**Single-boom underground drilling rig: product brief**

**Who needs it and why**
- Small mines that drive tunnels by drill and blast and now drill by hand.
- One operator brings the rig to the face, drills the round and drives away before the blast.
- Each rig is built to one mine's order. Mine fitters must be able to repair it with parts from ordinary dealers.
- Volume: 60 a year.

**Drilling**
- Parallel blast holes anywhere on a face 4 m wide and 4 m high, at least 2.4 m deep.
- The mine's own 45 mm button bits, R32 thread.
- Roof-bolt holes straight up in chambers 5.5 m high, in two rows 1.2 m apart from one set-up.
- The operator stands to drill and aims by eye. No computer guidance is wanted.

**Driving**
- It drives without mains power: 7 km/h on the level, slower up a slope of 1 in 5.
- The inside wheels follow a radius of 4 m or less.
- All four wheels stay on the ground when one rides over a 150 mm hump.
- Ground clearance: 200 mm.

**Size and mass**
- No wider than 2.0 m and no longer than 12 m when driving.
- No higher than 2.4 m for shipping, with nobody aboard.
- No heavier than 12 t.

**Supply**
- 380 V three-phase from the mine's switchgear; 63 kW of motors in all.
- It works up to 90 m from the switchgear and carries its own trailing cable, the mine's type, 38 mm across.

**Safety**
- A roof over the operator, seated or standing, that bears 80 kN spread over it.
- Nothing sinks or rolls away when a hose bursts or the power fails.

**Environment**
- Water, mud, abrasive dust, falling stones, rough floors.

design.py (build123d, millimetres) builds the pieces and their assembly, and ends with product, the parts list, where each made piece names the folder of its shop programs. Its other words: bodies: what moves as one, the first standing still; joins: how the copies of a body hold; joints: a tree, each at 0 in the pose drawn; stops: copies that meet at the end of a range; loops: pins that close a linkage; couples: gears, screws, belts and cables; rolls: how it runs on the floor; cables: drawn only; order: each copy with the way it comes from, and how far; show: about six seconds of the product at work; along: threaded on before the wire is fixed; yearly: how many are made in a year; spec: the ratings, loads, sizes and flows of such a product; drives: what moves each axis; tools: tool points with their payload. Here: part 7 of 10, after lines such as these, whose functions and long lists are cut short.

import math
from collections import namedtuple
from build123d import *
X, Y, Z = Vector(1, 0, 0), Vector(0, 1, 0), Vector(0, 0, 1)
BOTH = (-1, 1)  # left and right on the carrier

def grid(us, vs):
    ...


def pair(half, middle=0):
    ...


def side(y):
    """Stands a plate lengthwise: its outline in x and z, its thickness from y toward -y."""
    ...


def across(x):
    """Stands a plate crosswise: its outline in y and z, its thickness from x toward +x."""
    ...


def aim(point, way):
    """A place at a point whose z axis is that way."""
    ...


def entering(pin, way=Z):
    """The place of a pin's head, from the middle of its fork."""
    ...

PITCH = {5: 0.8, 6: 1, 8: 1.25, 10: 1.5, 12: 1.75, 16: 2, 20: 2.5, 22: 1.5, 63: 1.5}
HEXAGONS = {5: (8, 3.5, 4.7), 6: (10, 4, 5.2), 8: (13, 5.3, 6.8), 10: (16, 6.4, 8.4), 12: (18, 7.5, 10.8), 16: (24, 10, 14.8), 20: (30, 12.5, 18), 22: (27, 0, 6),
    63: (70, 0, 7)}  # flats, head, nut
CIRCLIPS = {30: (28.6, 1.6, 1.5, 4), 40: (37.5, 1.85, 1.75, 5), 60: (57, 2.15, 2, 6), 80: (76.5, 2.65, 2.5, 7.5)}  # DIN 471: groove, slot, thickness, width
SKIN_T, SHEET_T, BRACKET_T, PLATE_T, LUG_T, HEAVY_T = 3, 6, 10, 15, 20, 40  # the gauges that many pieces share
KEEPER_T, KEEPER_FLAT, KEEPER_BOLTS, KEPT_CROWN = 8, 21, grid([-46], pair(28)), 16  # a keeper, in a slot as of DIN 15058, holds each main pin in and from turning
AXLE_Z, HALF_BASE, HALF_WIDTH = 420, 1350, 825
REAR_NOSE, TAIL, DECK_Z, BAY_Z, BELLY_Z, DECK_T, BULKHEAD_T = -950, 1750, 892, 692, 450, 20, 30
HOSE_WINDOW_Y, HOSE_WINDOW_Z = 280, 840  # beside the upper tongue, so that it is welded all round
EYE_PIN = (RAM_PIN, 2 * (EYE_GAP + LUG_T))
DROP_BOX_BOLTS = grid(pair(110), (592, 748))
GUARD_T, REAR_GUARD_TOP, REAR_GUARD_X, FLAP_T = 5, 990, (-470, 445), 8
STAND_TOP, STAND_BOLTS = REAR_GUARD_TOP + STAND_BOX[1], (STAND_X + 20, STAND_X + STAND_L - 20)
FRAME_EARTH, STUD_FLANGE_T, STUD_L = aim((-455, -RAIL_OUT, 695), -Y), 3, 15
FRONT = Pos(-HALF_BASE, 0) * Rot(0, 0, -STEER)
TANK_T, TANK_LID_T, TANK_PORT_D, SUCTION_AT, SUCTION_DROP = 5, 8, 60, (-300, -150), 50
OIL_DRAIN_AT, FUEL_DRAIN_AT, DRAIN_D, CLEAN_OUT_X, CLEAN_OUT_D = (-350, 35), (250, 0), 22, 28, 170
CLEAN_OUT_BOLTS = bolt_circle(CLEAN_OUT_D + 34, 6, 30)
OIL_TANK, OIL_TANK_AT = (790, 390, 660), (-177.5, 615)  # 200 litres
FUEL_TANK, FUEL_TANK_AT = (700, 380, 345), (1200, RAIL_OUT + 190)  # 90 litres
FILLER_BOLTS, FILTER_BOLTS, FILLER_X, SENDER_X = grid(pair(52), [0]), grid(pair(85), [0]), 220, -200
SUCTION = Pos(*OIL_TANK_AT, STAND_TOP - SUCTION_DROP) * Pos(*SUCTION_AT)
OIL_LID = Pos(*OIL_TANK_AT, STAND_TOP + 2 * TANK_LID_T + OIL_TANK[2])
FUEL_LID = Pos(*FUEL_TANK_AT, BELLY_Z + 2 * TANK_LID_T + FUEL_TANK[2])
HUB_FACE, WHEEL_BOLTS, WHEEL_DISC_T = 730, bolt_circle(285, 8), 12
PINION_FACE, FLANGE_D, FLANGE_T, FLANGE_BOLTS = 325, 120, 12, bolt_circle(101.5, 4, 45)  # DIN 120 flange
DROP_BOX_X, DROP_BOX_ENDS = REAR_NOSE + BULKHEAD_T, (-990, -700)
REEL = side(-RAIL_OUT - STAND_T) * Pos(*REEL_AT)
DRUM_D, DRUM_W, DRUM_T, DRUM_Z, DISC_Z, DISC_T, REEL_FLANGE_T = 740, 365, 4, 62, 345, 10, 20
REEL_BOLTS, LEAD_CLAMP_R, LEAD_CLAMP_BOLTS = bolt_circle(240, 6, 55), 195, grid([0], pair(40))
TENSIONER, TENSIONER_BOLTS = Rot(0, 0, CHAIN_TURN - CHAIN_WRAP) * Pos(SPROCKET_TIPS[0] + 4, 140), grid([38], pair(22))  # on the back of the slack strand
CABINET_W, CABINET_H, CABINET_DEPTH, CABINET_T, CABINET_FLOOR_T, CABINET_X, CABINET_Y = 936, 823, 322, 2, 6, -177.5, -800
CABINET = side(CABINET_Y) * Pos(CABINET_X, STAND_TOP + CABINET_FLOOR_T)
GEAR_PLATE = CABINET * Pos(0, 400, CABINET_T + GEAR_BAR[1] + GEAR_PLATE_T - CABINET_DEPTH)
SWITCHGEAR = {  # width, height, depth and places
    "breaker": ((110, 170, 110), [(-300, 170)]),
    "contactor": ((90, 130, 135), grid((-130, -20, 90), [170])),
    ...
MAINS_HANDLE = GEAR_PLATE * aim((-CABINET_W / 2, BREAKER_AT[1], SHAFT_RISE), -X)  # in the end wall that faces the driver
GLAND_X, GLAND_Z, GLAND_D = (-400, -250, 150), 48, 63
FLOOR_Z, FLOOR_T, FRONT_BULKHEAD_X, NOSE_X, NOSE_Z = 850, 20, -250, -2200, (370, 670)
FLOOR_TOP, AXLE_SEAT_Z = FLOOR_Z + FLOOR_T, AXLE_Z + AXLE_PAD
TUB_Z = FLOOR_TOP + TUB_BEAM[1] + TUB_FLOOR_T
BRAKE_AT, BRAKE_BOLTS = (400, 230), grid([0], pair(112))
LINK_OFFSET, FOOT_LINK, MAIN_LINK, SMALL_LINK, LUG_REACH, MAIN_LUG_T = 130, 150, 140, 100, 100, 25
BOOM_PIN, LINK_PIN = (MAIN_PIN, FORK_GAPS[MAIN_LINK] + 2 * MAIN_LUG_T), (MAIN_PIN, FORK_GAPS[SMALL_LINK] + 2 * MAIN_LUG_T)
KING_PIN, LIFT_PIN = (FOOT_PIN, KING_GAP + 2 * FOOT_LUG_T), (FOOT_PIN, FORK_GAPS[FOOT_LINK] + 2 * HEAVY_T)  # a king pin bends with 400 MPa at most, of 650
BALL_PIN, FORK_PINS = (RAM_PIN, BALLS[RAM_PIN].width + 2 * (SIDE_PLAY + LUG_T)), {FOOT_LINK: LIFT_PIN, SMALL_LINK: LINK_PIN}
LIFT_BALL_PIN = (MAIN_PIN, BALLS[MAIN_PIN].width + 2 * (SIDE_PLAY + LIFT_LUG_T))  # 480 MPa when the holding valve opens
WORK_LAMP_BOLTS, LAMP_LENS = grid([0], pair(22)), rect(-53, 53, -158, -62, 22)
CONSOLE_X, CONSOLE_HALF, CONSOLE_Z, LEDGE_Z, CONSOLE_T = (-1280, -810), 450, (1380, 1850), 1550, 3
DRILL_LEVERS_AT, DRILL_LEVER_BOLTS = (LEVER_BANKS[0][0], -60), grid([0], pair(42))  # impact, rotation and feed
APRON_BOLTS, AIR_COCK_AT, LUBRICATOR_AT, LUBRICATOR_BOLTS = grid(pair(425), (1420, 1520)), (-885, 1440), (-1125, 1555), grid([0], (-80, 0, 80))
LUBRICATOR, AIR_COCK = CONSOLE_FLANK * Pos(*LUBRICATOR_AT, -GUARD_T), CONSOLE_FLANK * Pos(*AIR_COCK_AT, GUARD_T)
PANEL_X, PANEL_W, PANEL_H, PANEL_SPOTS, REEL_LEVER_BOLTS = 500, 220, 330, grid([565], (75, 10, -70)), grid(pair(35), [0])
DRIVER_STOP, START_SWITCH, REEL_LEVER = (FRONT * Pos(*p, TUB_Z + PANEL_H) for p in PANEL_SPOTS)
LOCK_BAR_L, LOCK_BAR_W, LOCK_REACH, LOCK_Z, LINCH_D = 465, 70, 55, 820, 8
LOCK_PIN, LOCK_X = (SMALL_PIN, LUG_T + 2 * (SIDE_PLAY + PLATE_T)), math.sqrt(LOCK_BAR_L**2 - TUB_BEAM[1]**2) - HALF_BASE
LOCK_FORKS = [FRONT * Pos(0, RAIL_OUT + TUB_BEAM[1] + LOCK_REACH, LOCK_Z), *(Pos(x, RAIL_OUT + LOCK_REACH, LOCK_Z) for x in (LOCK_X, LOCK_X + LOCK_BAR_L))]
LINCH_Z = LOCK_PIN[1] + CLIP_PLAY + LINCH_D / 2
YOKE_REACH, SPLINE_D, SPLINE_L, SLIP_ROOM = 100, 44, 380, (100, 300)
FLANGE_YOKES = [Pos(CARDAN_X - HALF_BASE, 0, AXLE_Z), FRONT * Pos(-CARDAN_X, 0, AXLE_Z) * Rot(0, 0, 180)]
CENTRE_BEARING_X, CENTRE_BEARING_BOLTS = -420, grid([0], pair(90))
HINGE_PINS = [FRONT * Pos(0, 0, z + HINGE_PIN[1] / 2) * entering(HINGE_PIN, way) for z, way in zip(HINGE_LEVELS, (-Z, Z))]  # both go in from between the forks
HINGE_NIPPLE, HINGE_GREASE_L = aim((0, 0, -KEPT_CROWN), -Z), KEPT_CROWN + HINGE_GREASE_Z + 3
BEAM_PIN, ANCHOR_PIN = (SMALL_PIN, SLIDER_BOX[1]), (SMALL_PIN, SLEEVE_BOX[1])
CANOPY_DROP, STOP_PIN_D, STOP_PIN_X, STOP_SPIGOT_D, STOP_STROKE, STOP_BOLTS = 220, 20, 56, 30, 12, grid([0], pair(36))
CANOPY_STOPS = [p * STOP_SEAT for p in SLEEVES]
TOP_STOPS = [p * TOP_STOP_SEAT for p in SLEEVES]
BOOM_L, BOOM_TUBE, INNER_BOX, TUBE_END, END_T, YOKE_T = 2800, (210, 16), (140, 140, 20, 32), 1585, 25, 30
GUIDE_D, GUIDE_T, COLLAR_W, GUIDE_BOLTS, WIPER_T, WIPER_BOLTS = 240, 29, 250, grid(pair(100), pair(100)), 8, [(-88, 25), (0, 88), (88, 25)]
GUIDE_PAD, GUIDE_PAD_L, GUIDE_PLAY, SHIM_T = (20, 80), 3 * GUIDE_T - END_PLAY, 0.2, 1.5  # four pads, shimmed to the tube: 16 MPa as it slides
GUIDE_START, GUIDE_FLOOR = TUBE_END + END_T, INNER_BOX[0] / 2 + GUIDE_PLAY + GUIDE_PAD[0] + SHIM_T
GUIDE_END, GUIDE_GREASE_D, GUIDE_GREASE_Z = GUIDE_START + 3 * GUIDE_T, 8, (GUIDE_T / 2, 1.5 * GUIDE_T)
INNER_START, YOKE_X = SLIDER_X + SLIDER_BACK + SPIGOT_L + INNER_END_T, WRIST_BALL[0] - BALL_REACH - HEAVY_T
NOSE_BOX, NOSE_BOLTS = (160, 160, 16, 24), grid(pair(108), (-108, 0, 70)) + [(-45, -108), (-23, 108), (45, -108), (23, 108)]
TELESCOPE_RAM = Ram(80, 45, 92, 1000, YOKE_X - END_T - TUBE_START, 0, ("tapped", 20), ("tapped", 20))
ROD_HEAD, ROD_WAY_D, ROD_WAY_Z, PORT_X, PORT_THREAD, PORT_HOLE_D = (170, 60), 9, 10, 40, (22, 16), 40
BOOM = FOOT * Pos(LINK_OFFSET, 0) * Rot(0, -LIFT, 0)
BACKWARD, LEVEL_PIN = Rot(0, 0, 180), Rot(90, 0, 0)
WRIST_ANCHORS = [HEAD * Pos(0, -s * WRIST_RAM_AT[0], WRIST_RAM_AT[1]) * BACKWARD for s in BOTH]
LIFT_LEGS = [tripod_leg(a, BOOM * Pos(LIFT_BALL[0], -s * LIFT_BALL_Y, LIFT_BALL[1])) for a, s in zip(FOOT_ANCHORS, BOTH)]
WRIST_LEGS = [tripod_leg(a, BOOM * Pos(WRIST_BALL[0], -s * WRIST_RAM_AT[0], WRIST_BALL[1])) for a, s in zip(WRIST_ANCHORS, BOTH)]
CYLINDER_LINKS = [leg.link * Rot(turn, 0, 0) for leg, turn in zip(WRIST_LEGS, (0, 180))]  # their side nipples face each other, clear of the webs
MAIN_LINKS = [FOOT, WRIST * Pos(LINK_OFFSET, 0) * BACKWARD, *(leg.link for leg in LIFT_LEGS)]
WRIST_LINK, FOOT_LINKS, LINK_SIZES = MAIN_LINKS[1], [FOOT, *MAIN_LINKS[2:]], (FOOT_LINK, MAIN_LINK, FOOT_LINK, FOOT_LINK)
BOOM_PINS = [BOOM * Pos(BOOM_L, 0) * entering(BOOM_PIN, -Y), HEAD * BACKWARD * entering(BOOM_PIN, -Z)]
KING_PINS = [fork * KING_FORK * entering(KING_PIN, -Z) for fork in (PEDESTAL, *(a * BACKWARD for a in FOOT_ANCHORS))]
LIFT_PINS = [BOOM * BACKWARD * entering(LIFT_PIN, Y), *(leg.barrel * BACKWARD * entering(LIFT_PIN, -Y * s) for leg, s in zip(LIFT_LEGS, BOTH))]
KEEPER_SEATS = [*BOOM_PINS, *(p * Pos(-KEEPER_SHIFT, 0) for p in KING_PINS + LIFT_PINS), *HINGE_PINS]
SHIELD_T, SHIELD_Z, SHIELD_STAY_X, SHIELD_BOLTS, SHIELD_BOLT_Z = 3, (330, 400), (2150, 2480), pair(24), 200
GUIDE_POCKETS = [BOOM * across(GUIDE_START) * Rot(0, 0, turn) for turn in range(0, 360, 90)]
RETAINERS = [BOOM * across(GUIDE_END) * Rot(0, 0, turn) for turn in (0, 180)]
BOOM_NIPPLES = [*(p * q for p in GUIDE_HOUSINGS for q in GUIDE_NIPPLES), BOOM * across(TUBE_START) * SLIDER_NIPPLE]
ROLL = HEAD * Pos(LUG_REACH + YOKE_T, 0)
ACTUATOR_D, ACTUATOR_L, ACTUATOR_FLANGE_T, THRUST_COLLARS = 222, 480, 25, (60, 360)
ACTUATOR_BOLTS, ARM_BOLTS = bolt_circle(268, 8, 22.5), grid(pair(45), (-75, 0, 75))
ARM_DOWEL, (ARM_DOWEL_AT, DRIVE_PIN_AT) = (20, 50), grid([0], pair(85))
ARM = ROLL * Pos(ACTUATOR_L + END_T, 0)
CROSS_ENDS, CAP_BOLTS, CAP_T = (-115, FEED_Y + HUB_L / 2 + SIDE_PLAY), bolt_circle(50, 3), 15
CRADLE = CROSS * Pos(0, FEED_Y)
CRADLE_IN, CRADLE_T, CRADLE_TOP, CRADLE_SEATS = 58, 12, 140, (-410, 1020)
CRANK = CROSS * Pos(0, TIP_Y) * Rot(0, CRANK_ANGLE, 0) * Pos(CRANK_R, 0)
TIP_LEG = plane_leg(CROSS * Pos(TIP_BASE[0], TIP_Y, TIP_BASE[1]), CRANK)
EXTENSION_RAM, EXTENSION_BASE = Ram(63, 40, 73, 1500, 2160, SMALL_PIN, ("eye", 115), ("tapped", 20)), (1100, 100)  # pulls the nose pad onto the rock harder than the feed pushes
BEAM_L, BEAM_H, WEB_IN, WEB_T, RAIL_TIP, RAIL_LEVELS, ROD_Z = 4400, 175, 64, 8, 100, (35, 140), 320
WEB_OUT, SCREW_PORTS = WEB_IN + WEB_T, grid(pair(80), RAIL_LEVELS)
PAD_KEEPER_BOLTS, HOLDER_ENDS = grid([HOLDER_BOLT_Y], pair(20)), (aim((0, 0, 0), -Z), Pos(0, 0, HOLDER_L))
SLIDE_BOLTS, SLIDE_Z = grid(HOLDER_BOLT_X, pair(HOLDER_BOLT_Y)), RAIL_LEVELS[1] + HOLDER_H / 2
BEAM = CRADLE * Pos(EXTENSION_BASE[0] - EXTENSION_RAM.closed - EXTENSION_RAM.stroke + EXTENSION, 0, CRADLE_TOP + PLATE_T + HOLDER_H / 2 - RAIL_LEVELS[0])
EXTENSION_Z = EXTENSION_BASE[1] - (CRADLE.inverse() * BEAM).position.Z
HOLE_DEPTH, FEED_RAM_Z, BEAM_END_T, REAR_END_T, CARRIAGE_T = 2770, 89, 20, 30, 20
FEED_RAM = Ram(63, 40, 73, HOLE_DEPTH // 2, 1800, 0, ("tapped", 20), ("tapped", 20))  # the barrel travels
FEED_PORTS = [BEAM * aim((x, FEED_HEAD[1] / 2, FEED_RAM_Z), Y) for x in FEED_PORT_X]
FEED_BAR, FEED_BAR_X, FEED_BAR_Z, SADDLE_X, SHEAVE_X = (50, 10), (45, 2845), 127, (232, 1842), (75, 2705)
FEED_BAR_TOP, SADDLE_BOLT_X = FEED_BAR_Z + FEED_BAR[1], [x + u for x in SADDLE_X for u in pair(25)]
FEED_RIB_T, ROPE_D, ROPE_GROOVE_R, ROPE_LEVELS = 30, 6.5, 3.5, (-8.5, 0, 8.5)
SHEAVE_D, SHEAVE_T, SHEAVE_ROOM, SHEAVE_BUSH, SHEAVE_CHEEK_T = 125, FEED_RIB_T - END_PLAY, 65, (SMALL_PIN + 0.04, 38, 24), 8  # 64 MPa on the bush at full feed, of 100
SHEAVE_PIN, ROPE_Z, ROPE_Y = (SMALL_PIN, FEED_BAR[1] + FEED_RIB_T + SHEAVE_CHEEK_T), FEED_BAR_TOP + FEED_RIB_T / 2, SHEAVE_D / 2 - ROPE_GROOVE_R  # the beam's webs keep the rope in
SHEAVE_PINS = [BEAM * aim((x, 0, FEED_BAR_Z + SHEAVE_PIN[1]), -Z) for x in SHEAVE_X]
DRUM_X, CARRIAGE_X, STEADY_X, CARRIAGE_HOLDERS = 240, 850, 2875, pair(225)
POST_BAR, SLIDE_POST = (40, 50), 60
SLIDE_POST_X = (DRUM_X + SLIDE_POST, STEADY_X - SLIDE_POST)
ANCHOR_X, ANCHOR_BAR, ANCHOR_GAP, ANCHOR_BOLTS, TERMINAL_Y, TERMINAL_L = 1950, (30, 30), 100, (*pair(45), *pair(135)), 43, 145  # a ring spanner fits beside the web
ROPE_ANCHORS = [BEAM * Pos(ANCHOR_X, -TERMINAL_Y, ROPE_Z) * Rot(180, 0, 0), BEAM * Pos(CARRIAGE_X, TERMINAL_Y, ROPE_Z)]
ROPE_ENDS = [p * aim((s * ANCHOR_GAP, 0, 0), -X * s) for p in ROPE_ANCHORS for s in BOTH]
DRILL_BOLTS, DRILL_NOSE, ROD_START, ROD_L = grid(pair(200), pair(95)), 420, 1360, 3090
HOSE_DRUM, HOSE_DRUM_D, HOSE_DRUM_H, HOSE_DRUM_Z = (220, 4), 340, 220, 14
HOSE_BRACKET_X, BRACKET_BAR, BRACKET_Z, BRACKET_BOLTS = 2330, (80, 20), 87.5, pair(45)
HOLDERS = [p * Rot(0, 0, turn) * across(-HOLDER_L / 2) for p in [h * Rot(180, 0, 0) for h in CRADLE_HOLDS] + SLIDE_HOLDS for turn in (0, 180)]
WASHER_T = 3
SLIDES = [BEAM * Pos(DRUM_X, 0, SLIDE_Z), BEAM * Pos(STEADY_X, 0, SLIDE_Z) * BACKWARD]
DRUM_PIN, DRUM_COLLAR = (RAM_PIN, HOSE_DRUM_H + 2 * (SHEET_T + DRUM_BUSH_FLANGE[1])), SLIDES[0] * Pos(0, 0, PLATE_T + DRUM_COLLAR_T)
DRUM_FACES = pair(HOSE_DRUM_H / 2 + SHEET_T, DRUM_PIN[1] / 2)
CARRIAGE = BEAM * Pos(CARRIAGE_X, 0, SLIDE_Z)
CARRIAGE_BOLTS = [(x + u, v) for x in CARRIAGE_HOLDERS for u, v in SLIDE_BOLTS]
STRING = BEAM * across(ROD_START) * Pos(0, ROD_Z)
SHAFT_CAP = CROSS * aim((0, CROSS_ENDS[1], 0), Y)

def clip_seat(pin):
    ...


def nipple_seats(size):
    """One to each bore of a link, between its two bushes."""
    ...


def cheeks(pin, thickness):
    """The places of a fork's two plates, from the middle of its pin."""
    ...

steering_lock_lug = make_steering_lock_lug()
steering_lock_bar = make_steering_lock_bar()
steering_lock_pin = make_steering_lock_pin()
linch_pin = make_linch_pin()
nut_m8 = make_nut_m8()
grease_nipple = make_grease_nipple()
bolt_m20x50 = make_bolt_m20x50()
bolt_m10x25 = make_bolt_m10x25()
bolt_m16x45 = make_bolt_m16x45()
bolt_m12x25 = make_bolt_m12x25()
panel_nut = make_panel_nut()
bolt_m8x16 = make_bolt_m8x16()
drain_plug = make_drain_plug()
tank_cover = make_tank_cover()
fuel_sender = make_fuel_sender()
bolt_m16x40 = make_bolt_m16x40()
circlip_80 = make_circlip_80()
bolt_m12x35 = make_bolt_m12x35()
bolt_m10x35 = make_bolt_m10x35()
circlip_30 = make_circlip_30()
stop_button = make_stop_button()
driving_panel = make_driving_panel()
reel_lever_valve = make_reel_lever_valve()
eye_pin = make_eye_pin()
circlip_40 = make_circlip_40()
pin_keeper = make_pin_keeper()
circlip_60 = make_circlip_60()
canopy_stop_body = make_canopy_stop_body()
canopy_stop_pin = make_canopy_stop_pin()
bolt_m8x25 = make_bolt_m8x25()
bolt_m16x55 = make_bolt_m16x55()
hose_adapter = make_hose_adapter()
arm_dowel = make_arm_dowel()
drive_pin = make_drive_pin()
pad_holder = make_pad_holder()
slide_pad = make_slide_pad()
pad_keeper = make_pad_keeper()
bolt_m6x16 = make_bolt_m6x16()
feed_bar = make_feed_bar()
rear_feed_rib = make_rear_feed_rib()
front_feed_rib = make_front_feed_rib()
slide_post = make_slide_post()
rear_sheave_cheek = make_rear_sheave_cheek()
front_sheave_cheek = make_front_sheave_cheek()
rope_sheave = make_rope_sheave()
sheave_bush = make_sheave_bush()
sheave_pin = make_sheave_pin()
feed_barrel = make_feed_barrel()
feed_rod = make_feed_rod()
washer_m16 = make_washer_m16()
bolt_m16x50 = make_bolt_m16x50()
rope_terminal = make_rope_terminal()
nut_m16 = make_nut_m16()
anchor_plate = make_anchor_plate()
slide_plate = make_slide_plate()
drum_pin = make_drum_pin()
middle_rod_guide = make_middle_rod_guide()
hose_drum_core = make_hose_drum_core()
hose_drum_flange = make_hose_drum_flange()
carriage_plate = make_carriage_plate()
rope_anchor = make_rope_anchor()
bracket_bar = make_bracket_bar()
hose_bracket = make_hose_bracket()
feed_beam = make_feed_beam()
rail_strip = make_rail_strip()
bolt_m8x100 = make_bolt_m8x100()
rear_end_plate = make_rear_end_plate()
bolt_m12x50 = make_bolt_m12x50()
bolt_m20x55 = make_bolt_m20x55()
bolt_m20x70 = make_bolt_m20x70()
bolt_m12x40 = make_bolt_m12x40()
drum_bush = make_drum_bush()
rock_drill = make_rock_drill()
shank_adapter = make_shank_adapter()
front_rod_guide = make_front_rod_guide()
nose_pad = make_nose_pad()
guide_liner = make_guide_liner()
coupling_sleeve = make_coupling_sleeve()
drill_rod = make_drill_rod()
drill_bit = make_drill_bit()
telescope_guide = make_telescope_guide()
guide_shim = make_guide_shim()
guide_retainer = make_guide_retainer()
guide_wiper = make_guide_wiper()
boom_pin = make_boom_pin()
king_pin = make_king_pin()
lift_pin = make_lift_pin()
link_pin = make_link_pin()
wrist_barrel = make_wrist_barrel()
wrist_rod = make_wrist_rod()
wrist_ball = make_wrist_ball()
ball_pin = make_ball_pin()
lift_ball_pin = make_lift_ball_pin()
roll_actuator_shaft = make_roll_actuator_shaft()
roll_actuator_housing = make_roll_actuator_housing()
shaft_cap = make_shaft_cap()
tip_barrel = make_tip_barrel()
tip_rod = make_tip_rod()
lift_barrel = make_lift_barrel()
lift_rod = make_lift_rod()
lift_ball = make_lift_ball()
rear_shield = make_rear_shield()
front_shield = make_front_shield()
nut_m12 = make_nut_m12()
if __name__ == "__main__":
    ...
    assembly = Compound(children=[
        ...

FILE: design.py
        CRADLE * Pos(EXTENSION_BASE[0], 0, EXTENSION_BASE[1]) * entering(ANCHOR_PIN, Y) * clip_seat(ANCHOR_PIN) * circlip_30,  # Circlip 30-9
        *[p * pad_holder for p in HOLDERS],  # Pad holder
        *[p * slide_pad for p in HOLDERS],  # Slide pad
        *[p * q * pad_keeper for p in HOLDERS for q in HOLDER_ENDS],  # Pad keeper
        *[p * q * Pos(u, v, SKIN_T) * bolt_m6x16 for p in HOLDERS for q in HOLDER_ENDS for u, v in PAD_KEEPER_BOLTS],  # Thread lock bolt M6x16

        BEAM * across(0) * Pos(0, FEED_BAR_Z + FEED_BAR[1] / 2) * feed_bar,  # Feed bar-1
        BEAM * Pos(0, 0, FEED_BAR_TOP) * rear_feed_rib,  # Rear feed rib-1
        BEAM * Pos(0, 0, FEED_BAR_TOP) * front_feed_rib,  # Front feed rib-1
        *[BEAM * Pos(x, 0) * slide_post for x in SLIDE_POST_X],  # Slide post
        BEAM * Pos(0, 0, FEED_BAR_TOP + FEED_RIB_T) * rear_sheave_cheek,  # Rear sheave cheek-1
        BEAM * Pos(0, 0, FEED_BAR_TOP + FEED_RIB_T) * front_sheave_cheek,  # Front sheave cheek-1
        *[BEAM * Pos(x, 0, ROPE_Z - SHEAVE_T / 2) * rope_sheave for x in SHEAVE_X],  # Rope sheave
        *[BEAM * Pos(x, 0, ROPE_Z - SHEAVE_BUSH[2] / 2) * sheave_bush for x in SHEAVE_X],  # Sheave bush
        *[p * sheave_pin for p in SHEAVE_PINS],  # Sheave pin
        *[p * clip_seat(SHEAVE_PIN) * circlip_30 for p in SHEAVE_PINS],  # Circlip 30
        BEAM * Pos(FEED_RAM.closed, 0, FEED_RAM_Z) * BACKWARD * feed_barrel,  # Feed barrel-1
        BEAM * Pos(0, 0, FEED_RAM_Z) * BACKWARD * feed_rod,  # Feed rod-1
        *[p * hose_adapter for p in FEED_PORTS],  # Hose adapter
        *[BEAM * Pos(x, 0, FEED_BAR_TOP + FEED_RIB_T) * bolt_m16x55 for x in SADDLE_BOLT_X],  # Thread lock bolt M16x55
        *[p * rope_terminal for p in ROPE_ENDS],  # Rope terminal
        *[p * Pos(0, 0, -ANCHOR_BAR[0] - HEXAGONS[16][2]) * nut_m16 for p in ROPE_ENDS],  # Nut M16
        BEAM * side(END_T - WEB_IN) * Pos(ANCHOR_X, 0) * anchor_plate,  # Anchor plate-1
        *[p * slide_plate for p in SLIDES],  # Slide plate
        DRUM_COLLAR * drum_pin,  # Drum pin-1
        BEAM * across(STEADY_X + 30) * Pos(0, ROD_Z) * middle_rod_guide,  # Middle rod guide-1
        SLIDES[0] * Pos(0, 0, PLATE_T + HOSE_DRUM_Z + SHEET_T) * hose_drum_core,  # Hose drum core-1
        *[SLIDES[0] * Pos(0, 0, PLATE_T + HOSE_DRUM_Z + z) * hose_drum_flange for z in (0, SHEET_T + HOSE_DRUM_H)],  # Hose drum flange
        CARRIAGE * carriage_plate,  # Carriage plate-1
        *[p * Pos(x, 0) * rope_anchor for p in ROPE_ANCHORS for x in pair(ANCHOR_GAP + ANCHOR_BAR[0] / 2)],  # Rope anchor
        *[p * nut_m16 for p in ROPE_ENDS],  # Nut M16
        BEAM * across(HOSE_BRACKET_X) * Pos(WEB_OUT + BRACKET_BAR[0] / 2, BRACKET_Z) * bracket_bar,  # Bracket bar-1
        BEAM * across(HOSE_BRACKET_X - PLATE_T / 2) * hose_bracket,  # Hose bracket-1
        BEAM * across(0) * feed_beam,  # Feed beam-1
        *[BEAM * across(0) * Pos(0, z) * Rot(0, 0, turn) * rail_strip for turn, z in grid((0, 180), RAIL_LEVELS)],  # Rail strip
        *[BEAM * aim((HOSE_BRACKET_X + u, WEB_OUT + BRACKET_BAR[0], BRACKET_Z), Y) * bolt_m8x100 for u in BRACKET_BOLTS],  # Thread lock bolt M8x100
        *[BEAM * aim((HOSE_BRACKET_X + u, WEB_IN, BRACKET_Z), -Y) * nut_m8 for u in BRACKET_BOLTS],  # Nut M8
        BEAM * across(-REAR_END_T) * rear_end_plate,  # Rear end plate-1
        *[BEAM * aim((-REAR_END_T, *p), -X) * bolt_m12x50 for p in SCREW_PORTS],  # Thread lock bolt M12x50
        *[BEAM * aim((ANCHOR_X + u, -WEB_OUT, BRACKET_Z), -Y) * bolt_m12x25 for u in ANCHOR_BOLTS],  # Thread lock bolt M12x25
        BEAM * aim((-REAR_END_T, 0, FEED_RAM_Z), -X) * bolt_m20x55,  # Thread lock bolt M20x55-1
        *[p * Pos(u, v, PLATE_T) * bolt_m12x35 for p in SLIDES for u, v in SLIDE_BOLTS],  # Thread lock bolt M12x35
        *[p * Pos(SLIDE_POST, 0, PLATE_T) * bolt_m16x40 for p in SLIDES],  # Thread lock bolt M16x40
        *[CARRIAGE * Pos(*p, CARRIAGE_T) * bolt_m12x40 for p in CARRIAGE_BOLTS],  # Thread lock bolt M12x40
        *[DRUM_COLLAR * aim(Z * z, -Z * s) * drum_bush for z, s in zip(DRUM_FACES, BOTH)],  # Drum bush
        DRUM_COLLAR * clip_seat(DRUM_PIN) * circlip_40,  # Circlip 40-5
        BEAM * Pos(CARRIAGE_X, 0, ROD_Z) * rock_drill,  # Rock drill-1
        STRING * shank_adapter,  # Shank adapter-1
        *[CARRIAGE * Pos(*p, CARRIAGE_T + 25) * washer_m16 for p in DRILL_BOLTS],  # Washer M16
        *[REEL * Pos(*p, DISC_Z + DISC_T) * washer_m16 for p in REEL_BOLTS],  # Washer M16
        *[CARRIAGE * Pos(*p, CARRIAGE_T + 25 + WASHER_T) * bolt_m16x45 for p in DRILL_BOLTS],  # Thread lock bolt M16x45
        BEAM * across(BEAM_L) * front_rod_guide,  # Front rod guide-1
        *[BEAM * aim((BEAM_L + BEAM_END_T, *p), X) * bolt_m12x40 for p in SCREW_PORTS],  # Thread lock bolt M12x40
        BEAM * across(BEAM_L + BEAM_END_T) * Pos(0, 100) * nose_pad,  # Nose pad-1
        *[BEAM * across(x) * Pos(0, ROD_Z) * guide_liner for x in (STEADY_X + 30, BEAM_L)],  # Guide liner
        STRING * Pos(0, 0, -70) * coupling_sleeve,  # Coupling sleeve-1
        STRING * drill_rod,  # Drill rod-1
        STRING * Pos(0, 0, ROD_L) * drill_bit,  # Drill bit-1
        BOOM * aim((LUG_REACH, 0, 0), -X) * bolt_m20x50,  # Thread lock bolt M20x50-30
        *[p * Pos(GUIDE_FLOOR - SHIM_T - GUIDE_PAD[0] / 2, 0) * telescope_guide for p in GUIDE_POCKETS],  # Telescope guide
        *[p * across(GUIDE_FLOOR - SHIM_T) * guide_shim for p in GUIDE_POCKETS],  # Guide shim
        *[p * guide_retainer for p in RETAINERS],  # Guide retainer
        *[p * Pos(0, 0, LUG_T) * guide_wiper for p in RETAINERS],  # Guide wiper
        *[p * Pos(*q, LUG_T + WIPER_T) * bolt_m8x25 for p in RETAINERS for q in WIPER_BOLTS],  # Thread lock bolt M8x25
        *[BOOM * aim((YOKE_X + HEAVY_T, *p), X) * bolt_m20x70 for p in NOSE_BOLTS],  # Thread lock bolt M20x70
        *[p * boom_pin for p in BOOM_PINS],  # Boom pin
        *[p * clip_seat(BOOM_PIN) * circlip_60 for p in BOOM_PINS],  # Circlip 60
        *[p * king_pin for p in KING_PINS],  # King pin
        *[p * lift_pin for p in LIFT_PINS],  # Lift pin
        *[p * clip_seat(pin) * circlip_80 for places, pin in ((KING_PINS, KING_PIN), (LIFT_PINS, LIFT_PIN)) for p in places],  # Circlip 80
        *[a * entering(LINK_PIN, -Z) * link_pin for a in WRIST_ANCHORS],  # Link pin
        *[a * entering(LINK_PIN, -Z) * clip_seat(LINK_PIN) * circlip_60 for a in WRIST_ANCHORS],  # Circlip 60
        *[leg.barrel * wrist_barrel for leg in WRIST_LEGS],  # Wrist barrel
        *[leg.rod * wrist_rod for leg in WRIST_LEGS],  # Wrist rod
        *[leg.ball * wrist_ball for leg in WRIST_LEGS],  # Wrist ball
        *[leg.barrel * entering(LINK_PIN, -Y * s) * link_pin for leg, s in zip(WRIST_LEGS, BOTH)],  # Link pin
        *[leg.barrel * entering(LINK_PIN, -Y * s) * clip_seat(LINK_PIN) * circlip_60 for leg, s in zip(WRIST_LEGS, BOTH)],  # Circlip 60
        *[leg.ball * entering(BALL_PIN, Y * s) * ball_pin for leg, s in zip(WRIST_LEGS, BOTH)],  # Ball pin
        *[leg.ball * entering(BALL_PIN, Y * s) * clip_seat(BALL_PIN) * circlip_40 for leg, s in zip(WRIST_LEGS, BOTH)],  # Circlip 40
        ROLL * across(0) * roll_actuator_shaft,  # Roll actuator shaft-1
        ROLL * across(0) * roll_actuator_housing,  # Roll actuator housing-1
        *[ROLL * aim((ACTUATOR_FLANGE_T, *p), X) * bolt_m20x50 for p in ACTUATOR_BOLTS],  # Thread lock bolt M20x50
        *[ARM * aim((0, *p), X) * bolt_m20x50 for p in ARM_BOLTS],  # Thread lock bolt M20x50
        SHAFT_CAP * shaft_cap,  # Shaft cap-1
        *[SHAFT_CAP * Pos(*p, CAP_T) * bolt_m12x35 for p in CAP_BOLTS],  # Thread lock bolt M12x35
        TIP_LEG.barrel * tip_barrel,  # Tip barrel-1
        TIP_LEG.rod * tip_rod,  # Tip rod-1
        *[p * entering(EYE_PIN, Y) * eye_pin for p in (TIP_LEG.link, CRANK)],  # Eye pin
        *[p * entering(EYE_PIN, Y) * clip_seat(EYE_PIN) * circlip_40 for p in (TIP_LEG.link, CRANK)],  # Circlip 40
        *[leg.barrel * lift_barrel for leg in LIFT_LEGS],  # Lift barrel
        *[leg.rod * lift_rod for leg in LIFT_LEGS],  # Lift rod
        *[leg.ball * lift_ball for leg in LIFT_LEGS],  # Lift ball
        *[leg.ball * entering(LIFT_BALL_PIN, Y * s) * lift_ball_pin for leg, s in zip(LIFT_LEGS, BOTH)],  # Lift ball pin
        *[leg.ball * entering(LIFT_BALL_PIN, Y * s) * clip_seat(LIFT_BALL_PIN) * circlip_60 for leg, s in zip(LIFT_LEGS, BOTH)],  # Circlip 60
        *[CRADLE * aim((x + u, v, CRADLE_TOP), -Z) * bolt_m12x35 for x in CRADLE_SEATS for u, v in SLIDE_BOLTS],  # Thread lock bolt M12x35
        BEAM * aim((-REAR_END_T, 0, EXTENSION_Z), -X) * bolt_m20x55,  # Thread lock bolt M20x55-2
        BOOM * rear_shield,  # Rear shield-1
        BOOM * front_shield,  # Front shield-1
        *[BOOM * Pos(x, y, z + SHIELD_T) * bolt_m12x25 for x, z in zip(SHIELD_STAY_X, SHIELD_Z) for y in SHIELD_BOLTS],  # Thread lock bolt M12x25
        *[BOOM * aim((x, y, z - SHEET_T), -Z) * nut_m12 for x, z in zip(SHIELD_STAY_X, SHIELD_Z) for y in SHIELD_BOLTS],  # Nut M12
        *[BOOM * aim((YOKE_X - SHIELD_T, y, SHIELD_BOLT_Z), -X) * bolt_m12x25 for y in SHIELD_BOLTS],  # Thread lock bolt M12x25
        *[p * Pos(0, 0, -KEEPER_T) * pin_keeper for p in KEEPER_SEATS],  # Pin keeper
        *[p * aim((*q, -KEEPER_T), -Z) * bolt_m10x25 for p in KEEPER_SEATS for q in KEEPER_BOLTS],  # Thread lock bolt M10x25
        *[FLANGE_YOKES[1] * aim((YOKE_REACH - FLANGE_T, *p), -X) * bolt_m10x25 for p in FLANGE_BOLTS],  # Thread lock bolt M10x25
        *[FRONT * Pos(*BRAKE_AT, TUB_Z) * Pos(*p, 10) * bolt_m10x25 for p in BRAKE_BOLTS],  # Thread lock bolt M10x25
        *[FRONT * aim((CENTRE_BEARING_X, y, AXLE_SEAT_Z - 15), -Z) * bolt_m12x35 for _, y in CENTRE_BEARING_BOLTS],  # Thread lock bolt M12x35
        *[p * HINGE_NIPPLE * grease_nipple for p in HINGE_PINS],  # Grease nipple
        *[p * q * grease_nipple for p, size in zip(MAIN_LINKS, LINK_SIZES) for q in nipple_seats(size)],  # Grease nipple
        *[p * q * grease_nipple for p in CYLINDER_LINKS for q in nipple_seats(SMALL_LINK)],  # Grease nipple
        *[p * grease_nipple for p in BOOM_NIPPLES],  # Grease nipple
        *[BOOM * aim((GUIDE_END - GUIDE_T, *p), -X) * bolt_m16x50 for p in GUIDE_BOLTS],  # Thread lock bolt M16x50
        ARM * aim((0, *ARM_DOWEL_AT), -X) * arm_dowel,  # Arm dowel-1
        ARM * aim((-END_T, *DRIVE_PIN_AT), -X) * Rot(0, 0, 90) * drive_pin,  # Drive pin-1
        *[aim(Vector(*at, z) + Vector(drain), -Z) * drain_plug for at, z, drain in ((OIL_TANK_AT, STAND_TOP, OIL_DRAIN_AT), (FUEL_TANK_AT, BELLY_Z, FUEL_DRAIN_AT))],  # Drain plug
        OIL_LID * Pos(CLEAN_OUT_X, 0) * tank_cover,  # Tank cover-1
        FUEL_LID * Pos(SENDER_X, 0) * fuel_sender,  # Fuel sender-1
        *[SUCTION * aim((*p, SUCTION_DROP - 8), -Z) * bolt_m8x16 for p in FILLER_BOLTS],  # Thread lock bolt M8x16
        *[OIL_LID * Pos(CLEAN_OUT_X + x, y, SHEET_T) * bolt_m8x16 for x, y in CLEAN_OUT_BOLTS],  # Thread lock bolt M8x16
        *[FUEL_LID * Pos(SENDER_X + x, y, 6) * bolt_m8x16 for x, y in FILLER_BOLTS],  # Thread lock bolt M8x16
        *[p * Pos(*q, 8) * bolt_m8x16 for p in CANOPY_STOPS for q in STOP_BOLTS],  # Thread lock bolt M8x16
        *[FRONT * Pos(*DRILL_LEVERS_AT) * aim((*p, LEDGE_Z - CONSOLE_T), -Z) * bolt_m8x16 for p in DRILL_LEVER_BOLTS],  # Thread lock bolt M8x16
        *[LUBRICATOR * Pos(*p, GUARD_T) * bolt_m8x16 for p in LUBRICATOR_BOLTS],  # Thread lock bolt M8x16
        *[FRONT * aim((CONSOLE_X[1] + SKIN_T, *p), X) * bolt_m8x16 for p in APRON_BOLTS],  # Thread lock bolt M8x16
        *[FRONT * aim((CONSOLE_X[1] - CONSOLE_T, *p), -X) * nut_m8 for p in APRON_BOLTS],  # Nut M8
        *[p * aim((0, 0, -wall), -Z) * panel_nut for p, wall in ((MAINS_HANDLE, CABINET_T), (AIR_COCK, GUARD_T))],  # Panel nut
        *[fork * Rot(0, 0, 90) * p * steering_lock_lug for fork in LOCK_FORKS for p in cheeks(LOCK_PIN, PLATE_T)],  # Steering lock lug
        LOCK_FORKS[1] * Pos(LOCK_BAR_L / 2, 0, -LUG_T / 2) * steering_lock_bar,  # Steering lock bar-1
        *[fork * entering(LOCK_PIN, -Z) * steering_lock_pin for fork in LOCK_FORKS[1:]],  # Steering lock pin
        *[fork * entering(LOCK_PIN, -Z) * Pos(0, 0, LINCH_Z) * BACKWARD * linch_pin for fork in LOCK_FORKS[1:]],  # Linch pin
        FRONT * Pos(0, 0, TUB_Z) * driving_panel,  # Driving panel-1
        DRIVER_STOP * stop_button,  # Stop button-4
        DRIVER_STOP * aim((0, 0, -CONSOLE_T), -Z) * panel_nut,  # Panel nut-11
        REEL_LEVER * reel_lever_valve,  # Reel lever valve-1
        *[REEL_LEVER * aim((*p, -CONSOLE_T), -Z) * bolt_m8x16 for p in REEL_LEVER_BOLTS],  # Thread lock bolt M8x16
        *[REEL * TENSIONER * Pos(*p) * bolt_m10x35 for p in TENSIONER_BOLTS],  # Thread lock bolt M10x35
        *[p * canopy_stop_body for p in TOP_STOPS],  # Canopy stop body
        *[p * Pos(0, 0, STOP_STROKE) * canopy_stop_pin for p in TOP_STOPS],  # Canopy stop pin
        *[p * Pos(*q, 8) * bolt_m8x16 for p in TOP_STOPS for q in STOP_BOLTS],  # Thread lock bolt M8x16
    ])

S355, S235, DC01, CRMO = "structural steel S355", "mild steel S235", "steel DC01", "alloy steel 42CrMo4"
BRONZE, ALUMINIUM, STAINLESS, ACETAL, HDPE, RUBBER, NITRILE = "phosphor bronze", "aluminium 6063-T6", "stainless steel 304", "acetal (POM)", "HDPE", "rubber EPDM", "rubber NBR"
ORANGE, DARK, BLACK, SLATE, NAVY, RED = "#f29410 paint", "#3c3e44 paint", "#1f2023 paint", "#565a66 paint", "#2b2f55 paint", "#c0281e plastic"
AXLE_NAME = "planetary drive axle 17:1 with differential and spring-applied wet brakes, 8 t"
DROP_BOX_NAME = "drop gearbox 2.5:1 with axial piston travel motor 80 cm3, 350 bar"
HINGE_CARDAN_NAME = "cardan shaft with two joints and a slip spline, 690 to 740 between flanges of 120, 25 degrees, 3 kN m"
FRONT_CARDAN_NAME = "midship cardan shaft with joint, slip spline and rubber-mounted centre bearing, 665 between flanges of 120, 3 kN m"
POWER_PACK_NAME = "power pack: IEC 250M motor 380 V 55 kW 1480 rpm with piston and gear pumps"
COMPRESSOR_NAME = "piston compressor with motor, 380 V 4 kW, 0.6 m3/min at 6 bar"
REEL_MOTOR_NAME = "hydraulic orbit motor 100 cm3, 140 N m, SAE A flange"
SLIP_RING_NAME = "slip ring 4 x 150 A, 690 V, bore 60, with end-of-cable switch"
DOOR_HINGE_NAME = "weld-on lift-off door hinge with a fixed pin of 9, 16 across and 80 long"
LOCK_NAME = "quarter-turn cabinet lock with keyed lever handle and detent"
WORK_LAMP_NAME = "LED work lamp 24 V 40 W"
PLUNGER_NAME = "sprung indexing plunger with flange and rest position, hardened pin 20, stroke 12"
WHEEL_NAME = "mining wheel: lug tyre 8.25-15 on a three-piece rim 6.5-15, 3650 kg"
ACTUATOR_NAME = "helical hydraulic rotary actuator, 360 degrees, drives 10.7 kN m at 210 bar, holds 26 kN m on its counterbalance valve"
DRILL_NAME = "hydraulic rock drill, 13 kW impact, rotation motor 325 N m, shank R38"


def made(folder, material, finish):
    return {"folder": folder, "material": material, "finish": finish}


def bought(name, kilograms, finish, threads=None, material="steel"):
    return {"bought": name, "grams": 1000 * kilograms, "finish": finish, "material": material, "threads": threads or []}


def bought_circlip(diameter):
    groove, slot, thickness, _ = CIRCLIPS[diameter]
    return {"bought": f"shaft circlip DIN 471 {diameter} x {thickness}, groove {groove} x {slot}", "material": "spring steel", "finish": "blackened spring steel", "flexible": True}


def ram_name(ram):
    return f"hydraulic cylinder {ram.bore}/{ram.rod} x {ram.stroke}, {ram.base[0]} and {ram.tip[0]} ends, 210 bar, holds 350 bar on its holding valve"


def tapped(size, mouths, way, depth):
    return [{"male": False, "d": size, "pitch": PITCH[size], "from": p, "to": Vector(p) + way * depth} for p in mouths]


def rope_thread(male, size, start, end):
    """ISO 10208 rope thread of drill steels."""
    return {"male": male, "d": size, "pitch": 12.7, "from": [0, 0, start], "to": [0, 0, end]}


def copies(piece, first, last):
    return [f"{piece}-{k}" for k in range(first, last + 1)]


def spot(frame, *point):
    return (frame * Pos(*point)).position


def toward(frame, way):
    return spot(frame, way) - frame.position


def put(names, way=None, travel=None, **more):
    return {"put": names, **({"from": way, "travel": travel} if travel else {}), **more}


def keeper(number):
    """A pin's keeper and its two bolts."""
    return [f"Pin keeper-{number}", *copies("Thread lock bolt M10x25", 29 + 2 * number, 30 + 2 * number)]


def keeper_steps(*numbers):
    steps = []
    for k in numbers:
        back, off = (toward(KEEPER_SEATS[k - 1], way) for way in (-X, -Z))
        steps += [put(keeper(k)[:1], path=[back * 18, off * 30, back.cross(off) * 120]), put(keeper(k)[1:], off, 40)]
    return steps


def holders(first, last):
    """Pad holders with their pads, keepers and bolts."""
    counts = {"Pad holder": 1, "Slide pad": 1, "Pad keeper": 2, "Thread lock bolt M6x16": 4}
    return [name for piece, each in counts.items() for name in copies(piece, each * (first - 1) + 1, each * last)]


def joint(kind, name, on, moves, frame, axis, limits=None, **more):
    return {"name": name, "type": kind, "on": on, "moves": moves, "at": frame.position, "axis": toward(frame, axis), **({"range": limits} if limits else {}), **more}


def stroke_left(ram, length):
    """How far a cylinder of that length can shorten and lengthen."""
    return [round(ram.closed - length, 2), round(ram.closed + ram.stroke - length, 2)]


def leg_joints(name, on, leg, ram):
    length = (leg.rod.position - leg.barrel.position).length
    return [joint("hinge", f"{name} pivot", on, f"{name} barrel", leg.barrel, Y), joint("slide", f"{name} stroke", f"{name} barrel", f"{name} rod", leg.barrel, X,
        stroke_left(ram, length))]


def via(body, frame, *points):
    return [[body, spot(frame, *point)] for point in points]


def line(diameter, *runs, finish="#222326 rubber"):
    """A cable, hose or rope through the points of its runs, straight at both ends."""
    (body, first), *middle, (other, last) = way = [point for run in runs for point in run]
    return {"d": diameter, "finish": finish, "through": [[body, first, (way[1][1] - first).normalized()], *middle, [other, last, (last - way[-2][1]).normalized()]]}


def aft(*points):
    return via("rear frame", Location(), *points)


def fore(*points):
    return via("front frame", FRONT, *points)


def gear(kind, number=0, end=-1):
    """The lower or upper terminals of a piece of switchgear, and a point just off them."""
    (_, height, _), places = SWITCHGEAR[kind]
    u, v = places[number]
    return via("rear frame", GEAR_PLATE, (u, v + end * height / 2, 40), (u, v + end * (height / 2 + 60), 45))


def gland(number, shift=(0, 0)):
    return via("rear frame", CABINET * Pos(*shift), *((GLAND_X[number] - CABINET_X, GLAND_Z, depth - CABINET_DEPTH) for depth in (70, 0, -30, -55)))


def jumper(diameter, start, end):
    """A lead that arches over the switchgear between two sets of terminals."""
    first, last = gear(*start), gear(*end)
    raised = [[body, point + toward(GEAR_PLATE, Z) * 130] for body, point in (first[1], last[1])]
    return line(diameter, first, raised, last[::-1])


def earth(body, stud):
    return via(body, stud, (0, 0, STUD_L), (0, 0, 50))


def over_hinge(s, k):
    """Down through the deck and past the steering hinge, in lane k of side s."""
    y, lane = s * (120 - 45 * k), s * (HOSE_WINDOW_Y + 30 - 33 * k)
    return aft((-640, y, 895), (-760, lane - 70 * s, HOSE_WINDOW_Z), (REAR_NOSE + BULKHEAD_T / 2, lane, HOSE_WINDOW_Z), (-1130, s * (220 - 33 * k), 845)) + fore(
        (0, s * 160, 770 - 30 * k), (-130, s * 110, 722 - 45 * k), (-260, s * 45, 712 - 45 * k), (-680, y / 2, 720), (-820, y / 2, FLOOR_Z))


def drive(name, fixed, moving, rated, peak, speed, **more):
    return {"joint": name, "by": [fixed, moving], "rated": rated, "peak": peak, "speed": speed, "brake": True, **more}


NECK_M22 = [{"male": True, "d": 22, "pitch": PITCH[22], "from": [0, 0, 0], "to": [0, 0, -40]}]
HANGER_M8 = tapped(8, [(*p, 0) for p in WORK_LAMP_BOLTS], -Z, 14)
TELESCOPE_NAME, FEED_NAME = (ram_name(ram) + ", fed through its twin-bore rod from a valve head" for ram in (TELESCOPE_RAM, FEED_RAM))
PORT_STUD = [{"male": True, "d": PORT_THREAD[0], "pitch": PITCH[PORT_THREAD[0]], "from": [0, 0, 0], "to": [0, 0, -PORT_THREAD[1]]}]
HANDS = ("left", "right")
CORNERS = [f"{end} {hand}" for end in ("rear", "front") for hand in HANDS]
LEG_NAMES = [f"{hand} {place}" for place in ("lift", "wrist") for hand in HANDS]

PIECES = {
    "Rear side plate": made("rear_side_plate", S355, ORANGE),
    "Rear bulkhead": made("rear_bulkhead", S355, ORANGE),
    "Axle hanger": made("axle_hanger", S355, ORANGE),
    "Rear belly plate": made("rear_belly_plate", S355, ORANGE),
    "Engine bearer": made("engine_bearer", S355, ORANGE),
    "Tail plate": made("tail_plate", S355, ORANGE),
    "Hinge tongue": made("hinge_tongue", S355, ORANGE),

    "Steering ear": made("steering_ear", S355, ORANGE),
    "Steering stop": made("steering_stop", S355, ORANGE),
    "Steering lock lug": made("steering_lock_lug", S355, ORANGE),
    "Steering lock bar": made("steering_lock_bar", S355, RED),
    "Steering lock pin": bought("clevis pin ISO 2341 B, 30 x 65, with a hole of 8", 0.42, "zinc steel"),
    "Linch pin": bought("linch pin DIN 11023, 8 x 42", 0.03, "zinc steel"),
    "Deck": made("deck", S355, ORANGE),
    "Radiator shelf": made("radiator_shelf", S355, ORANGE),
    "Rear mudguard": made("rear_mudguard", S235, ORANGE),
    "Rear mudguard lip": made("rear_mudguard_lip", S235, ORANGE),
    "Stand rail": made("stand_rail", S355, ORANGE),
    "Side tray": made("side_tray", S235, ORANGE),
    "Tray gusset": made("tray_gusset", S235, ORANGE),
    "Earth stud": bought("flanged earthing weld stud M8 x 12", 0.009, "zinc steel",
        [{"male": True, "d": 8, "pitch": PITCH[8], "from": [0, 0, STUD_FLANGE_T], "to": [0, 0, STUD_L]}], S235),
    "Isolator bracket": made("isolator_bracket", S235, ORANGE),
    "Shelf leg": made("shelf_leg", S355, ORANGE),
    "Compressor shelf": made("compressor_shelf", S235, ORANGE),
    "Hood post": made("hood_post", S355, ORANGE),
    "Hood cheek": made("hood_cheek", S235, ORANGE),
    "Hood back": made("hood_back", S235, ORANGE),
    "Grille": made("grille", STAINLESS, "#8d949c paint"),
    "Tail lamp guard": made("tail_lamp_guard", S235, ORANGE),
    "Reel stand": made("reel_stand", S355, ORANGE),
    "Stand border": made("stand_border", S355, ORANGE),
    "Guide arm": made("guide_arm", S355, ORANGE),
    "Guide shelf": made("guide_shelf", S355, ORANGE),
    "Guide gusset": made("guide_gusset", S355, ORANGE),
    "Guide cheek": made("guide_cheek", S355, ORANGE),
    "Guide bridge": made("guide_bridge", S355, ORANGE),
    "Side guard": made("side_guard", S235, ORANGE),
    "Jack stub": made("jack_stub", S355, ORANGE),
    "Outrigger beam": made("outrigger_beam", S355, ORANGE),
    "Beam cover": made("beam_cover", S355, ORANGE),
    "Jack column": made("jack_column", S355, ORANGE),
    "Jack cap": made("jack_cap", S355, ORANGE),
    "Jack collar": made("jack_collar", S355, ORANGE),
    "Jack gusset": made("jack_gusset", S355, ORANGE),
    "Fuel tank floor": made("fuel_tank_floor", S235, ORANGE),
    "Fuel tank wall": made("fuel_tank_wall", S235, ORANGE),
    "Fuel tank top": made("fuel_tank_top", S235, ORANGE),
    "Oil tank floor": made("oil_tank_floor", S235, ORANGE),
    "Oil tank baffle": made("oil_tank_baffle", S235, ORANGE),
    "Oil tank wall": made("oil_tank_wall", S235, ORANGE),
    "Oil tank top": made("oil_tank_top", S235, ORANGE),
    "Nut M8": {"bought": "ISO4032 M8"},
    "Hinge bush": bought("wrapped bimetal bush with grease pockets, CuPb10Sn10 on steel, 60 x 65 x 30", 0.11, "bronze"),
    "Thrust washer": bought("bimetal thrust washer with grease pockets, 60.3 x 90 x 2", 0.053, "bronze"),
    "Axle housing": bought(AXLE_NAME, 270, DARK),
    "Axle hub": bought(AXLE_NAME, 60, "#4a4c52 paint", tapped(20, [(*p, HUB_FACE) for p in WHEEL_BOLTS], -Z, 25)),
    "Axle pinion": bought(AXLE_NAME, 4.5, DARK, tapped(10, [(-PINION_FACE, *p) for p in FLANGE_BOLTS], X, FLANGE_T)),
    "Trunnion housing": made("trunnion_housing", S355, ORANGE),
    "Trunnion bush": made("trunnion_bush", BRONZE, "bronze"),
    "Axle thrust washer": made("axle_thrust_washer", BRONZE, "bronze"),
    "Axle shim": made("axle_shim", STAINLESS, "stainless steel"),
    "Grease nipple": bought("grease nipple M6, DIN 71412 A, straight", 0.0031, "zinc steel", [{"male": True, "d": 6, "pitch": PITCH[6], "from": [0, 0, -5.5], "to": [0, 0, 0]}]),
    "Thread lock bolt M20x50": {"bought": "ISO4017 M20x50"},
    "Drop box": bought(DROP_BOX_NAME, 125, DARK, tapped(20, [(0, y, z - AXLE_Z) for y, z in DROP_BOX_BOLTS], X, 35)),
    "Drop box shaft": bought(DROP_BOX_NAME, 6, DARK, [t for x, way in zip(DROP_BOX_ENDS, (X, -X)) for t in tapped(10, [(x, *p) for p in FLANGE_BOLTS], way, FLANGE_T)]),
    "Rear cardan": bought("cardan shaft, 375 between flanges of 120, 3 kN m", 12, DARK),
    "Thread lock bolt M10x25": {"bought": "ISO4017 M10x25"},
    "Diesel engine": bought("diesel engine, 4 cylinders, 55 kW at 2200 rpm, 24 V starter, with travel pump, steering pump and rubber mounts", 450, BLACK),
    "Thread lock bolt M16x35": {"bought": "ISO4017 M16x35"},
    "Belly guard": made("belly_guard", S355, ORANGE),
    "Thread lock bolt M16x45": {"bought": "ISO4017 M16x45"},
    "Radiator": bought("combination cooler 640 x 740 for engine water and travel oil, with fan shroud", 46, BLACK),
    "Thread lock bolt M12x25": {"bought": "ISO4017 M12x25"},
    "Exhaust cleaner": bought("catalytic exhaust cleaner and silencer 190 x 520, with an insulating jacket", 22, BLACK),
    "Tailpipe": bought("lagged stainless exhaust elbow 80, 90 degrees, with slit socket and band clamp", 3, "#6b4326 paint"),
    "Main motor": bought(POWER_PACK_NAME, 420, DARK),
    "Pump stack": bought(POWER_PACK_NAME, 130, BLACK),
    "Oil cooler": bought("water-cooled tube oil cooler 110 x 520, 25 kW", 18, DARK),
    "Water pump": bought("flushing water pump with motor, 380 V 4 kW, 66 l/min at 15 bar", 55, NAVY),
    "Battery": bought("lead-acid starter battery 12 V 120 Ah", 33, "black plastic"),
    "Main fuse": bought("battery post clamp with main fuse 250 A, 32 V", 0.2, RED),
    "Battery cover": made("battery_cover", S235, ORANGE),
    "Battery bolt": bought("battery hold-down bolt M10, 260 long", 0.17, "zinc steel", [{"male": True, "d": 10, "pitch": PITCH[10], "from": [0, 0, -200], "to": [0, 0, -260]}]),
    "Nut M10": {"bought": "ISO4032 M10"},
    "Battery isolator": bought("battery isolator switch 24 V 250 A, M22 neck", 0.3, RED, NECK_M22),
    "Panel nut": bought("panel nut M22 x 1.5", 0.01, "zinc steel", tapped(22, [(0, 0, 0)], Z, 6)),
    "Thread lock bolt M10x20": {"bought": "ISO4017 M10x20"},
    "Filler cap": bought("tank filler and breather with strainer and gasket, flange 125", 0.5, "zinc steel"),
    "Thread lock bolt M8x16": {"bought": "ISO4017 M8x16"},
    "Return filter": bought("tank-top return filter, 10 micron, with clogging, level and temperature switches", 5, DARK),
    "Suction valve": bought("flanged tank suction valve DN50 with strainer and gasket", 1.5, "zinc steel"),
    "Drain plug": bought("magnetic drain plug M22 x 1.5 with sealing ring", 0.07, "zinc steel",
        [{"male": True, "d": DRAIN_D, "pitch": PITCH[DRAIN_D], "from": [0, 0, 0], "to": [0, 0, -12]}]),
    "Tank cover": made("tank_cover", S235, ORANGE),
    "Fuel sender": bought("fuel tank unit: pick-up with strainer, return pipe and level sender, flange 125 with gasket", 1, "zinc steel"),
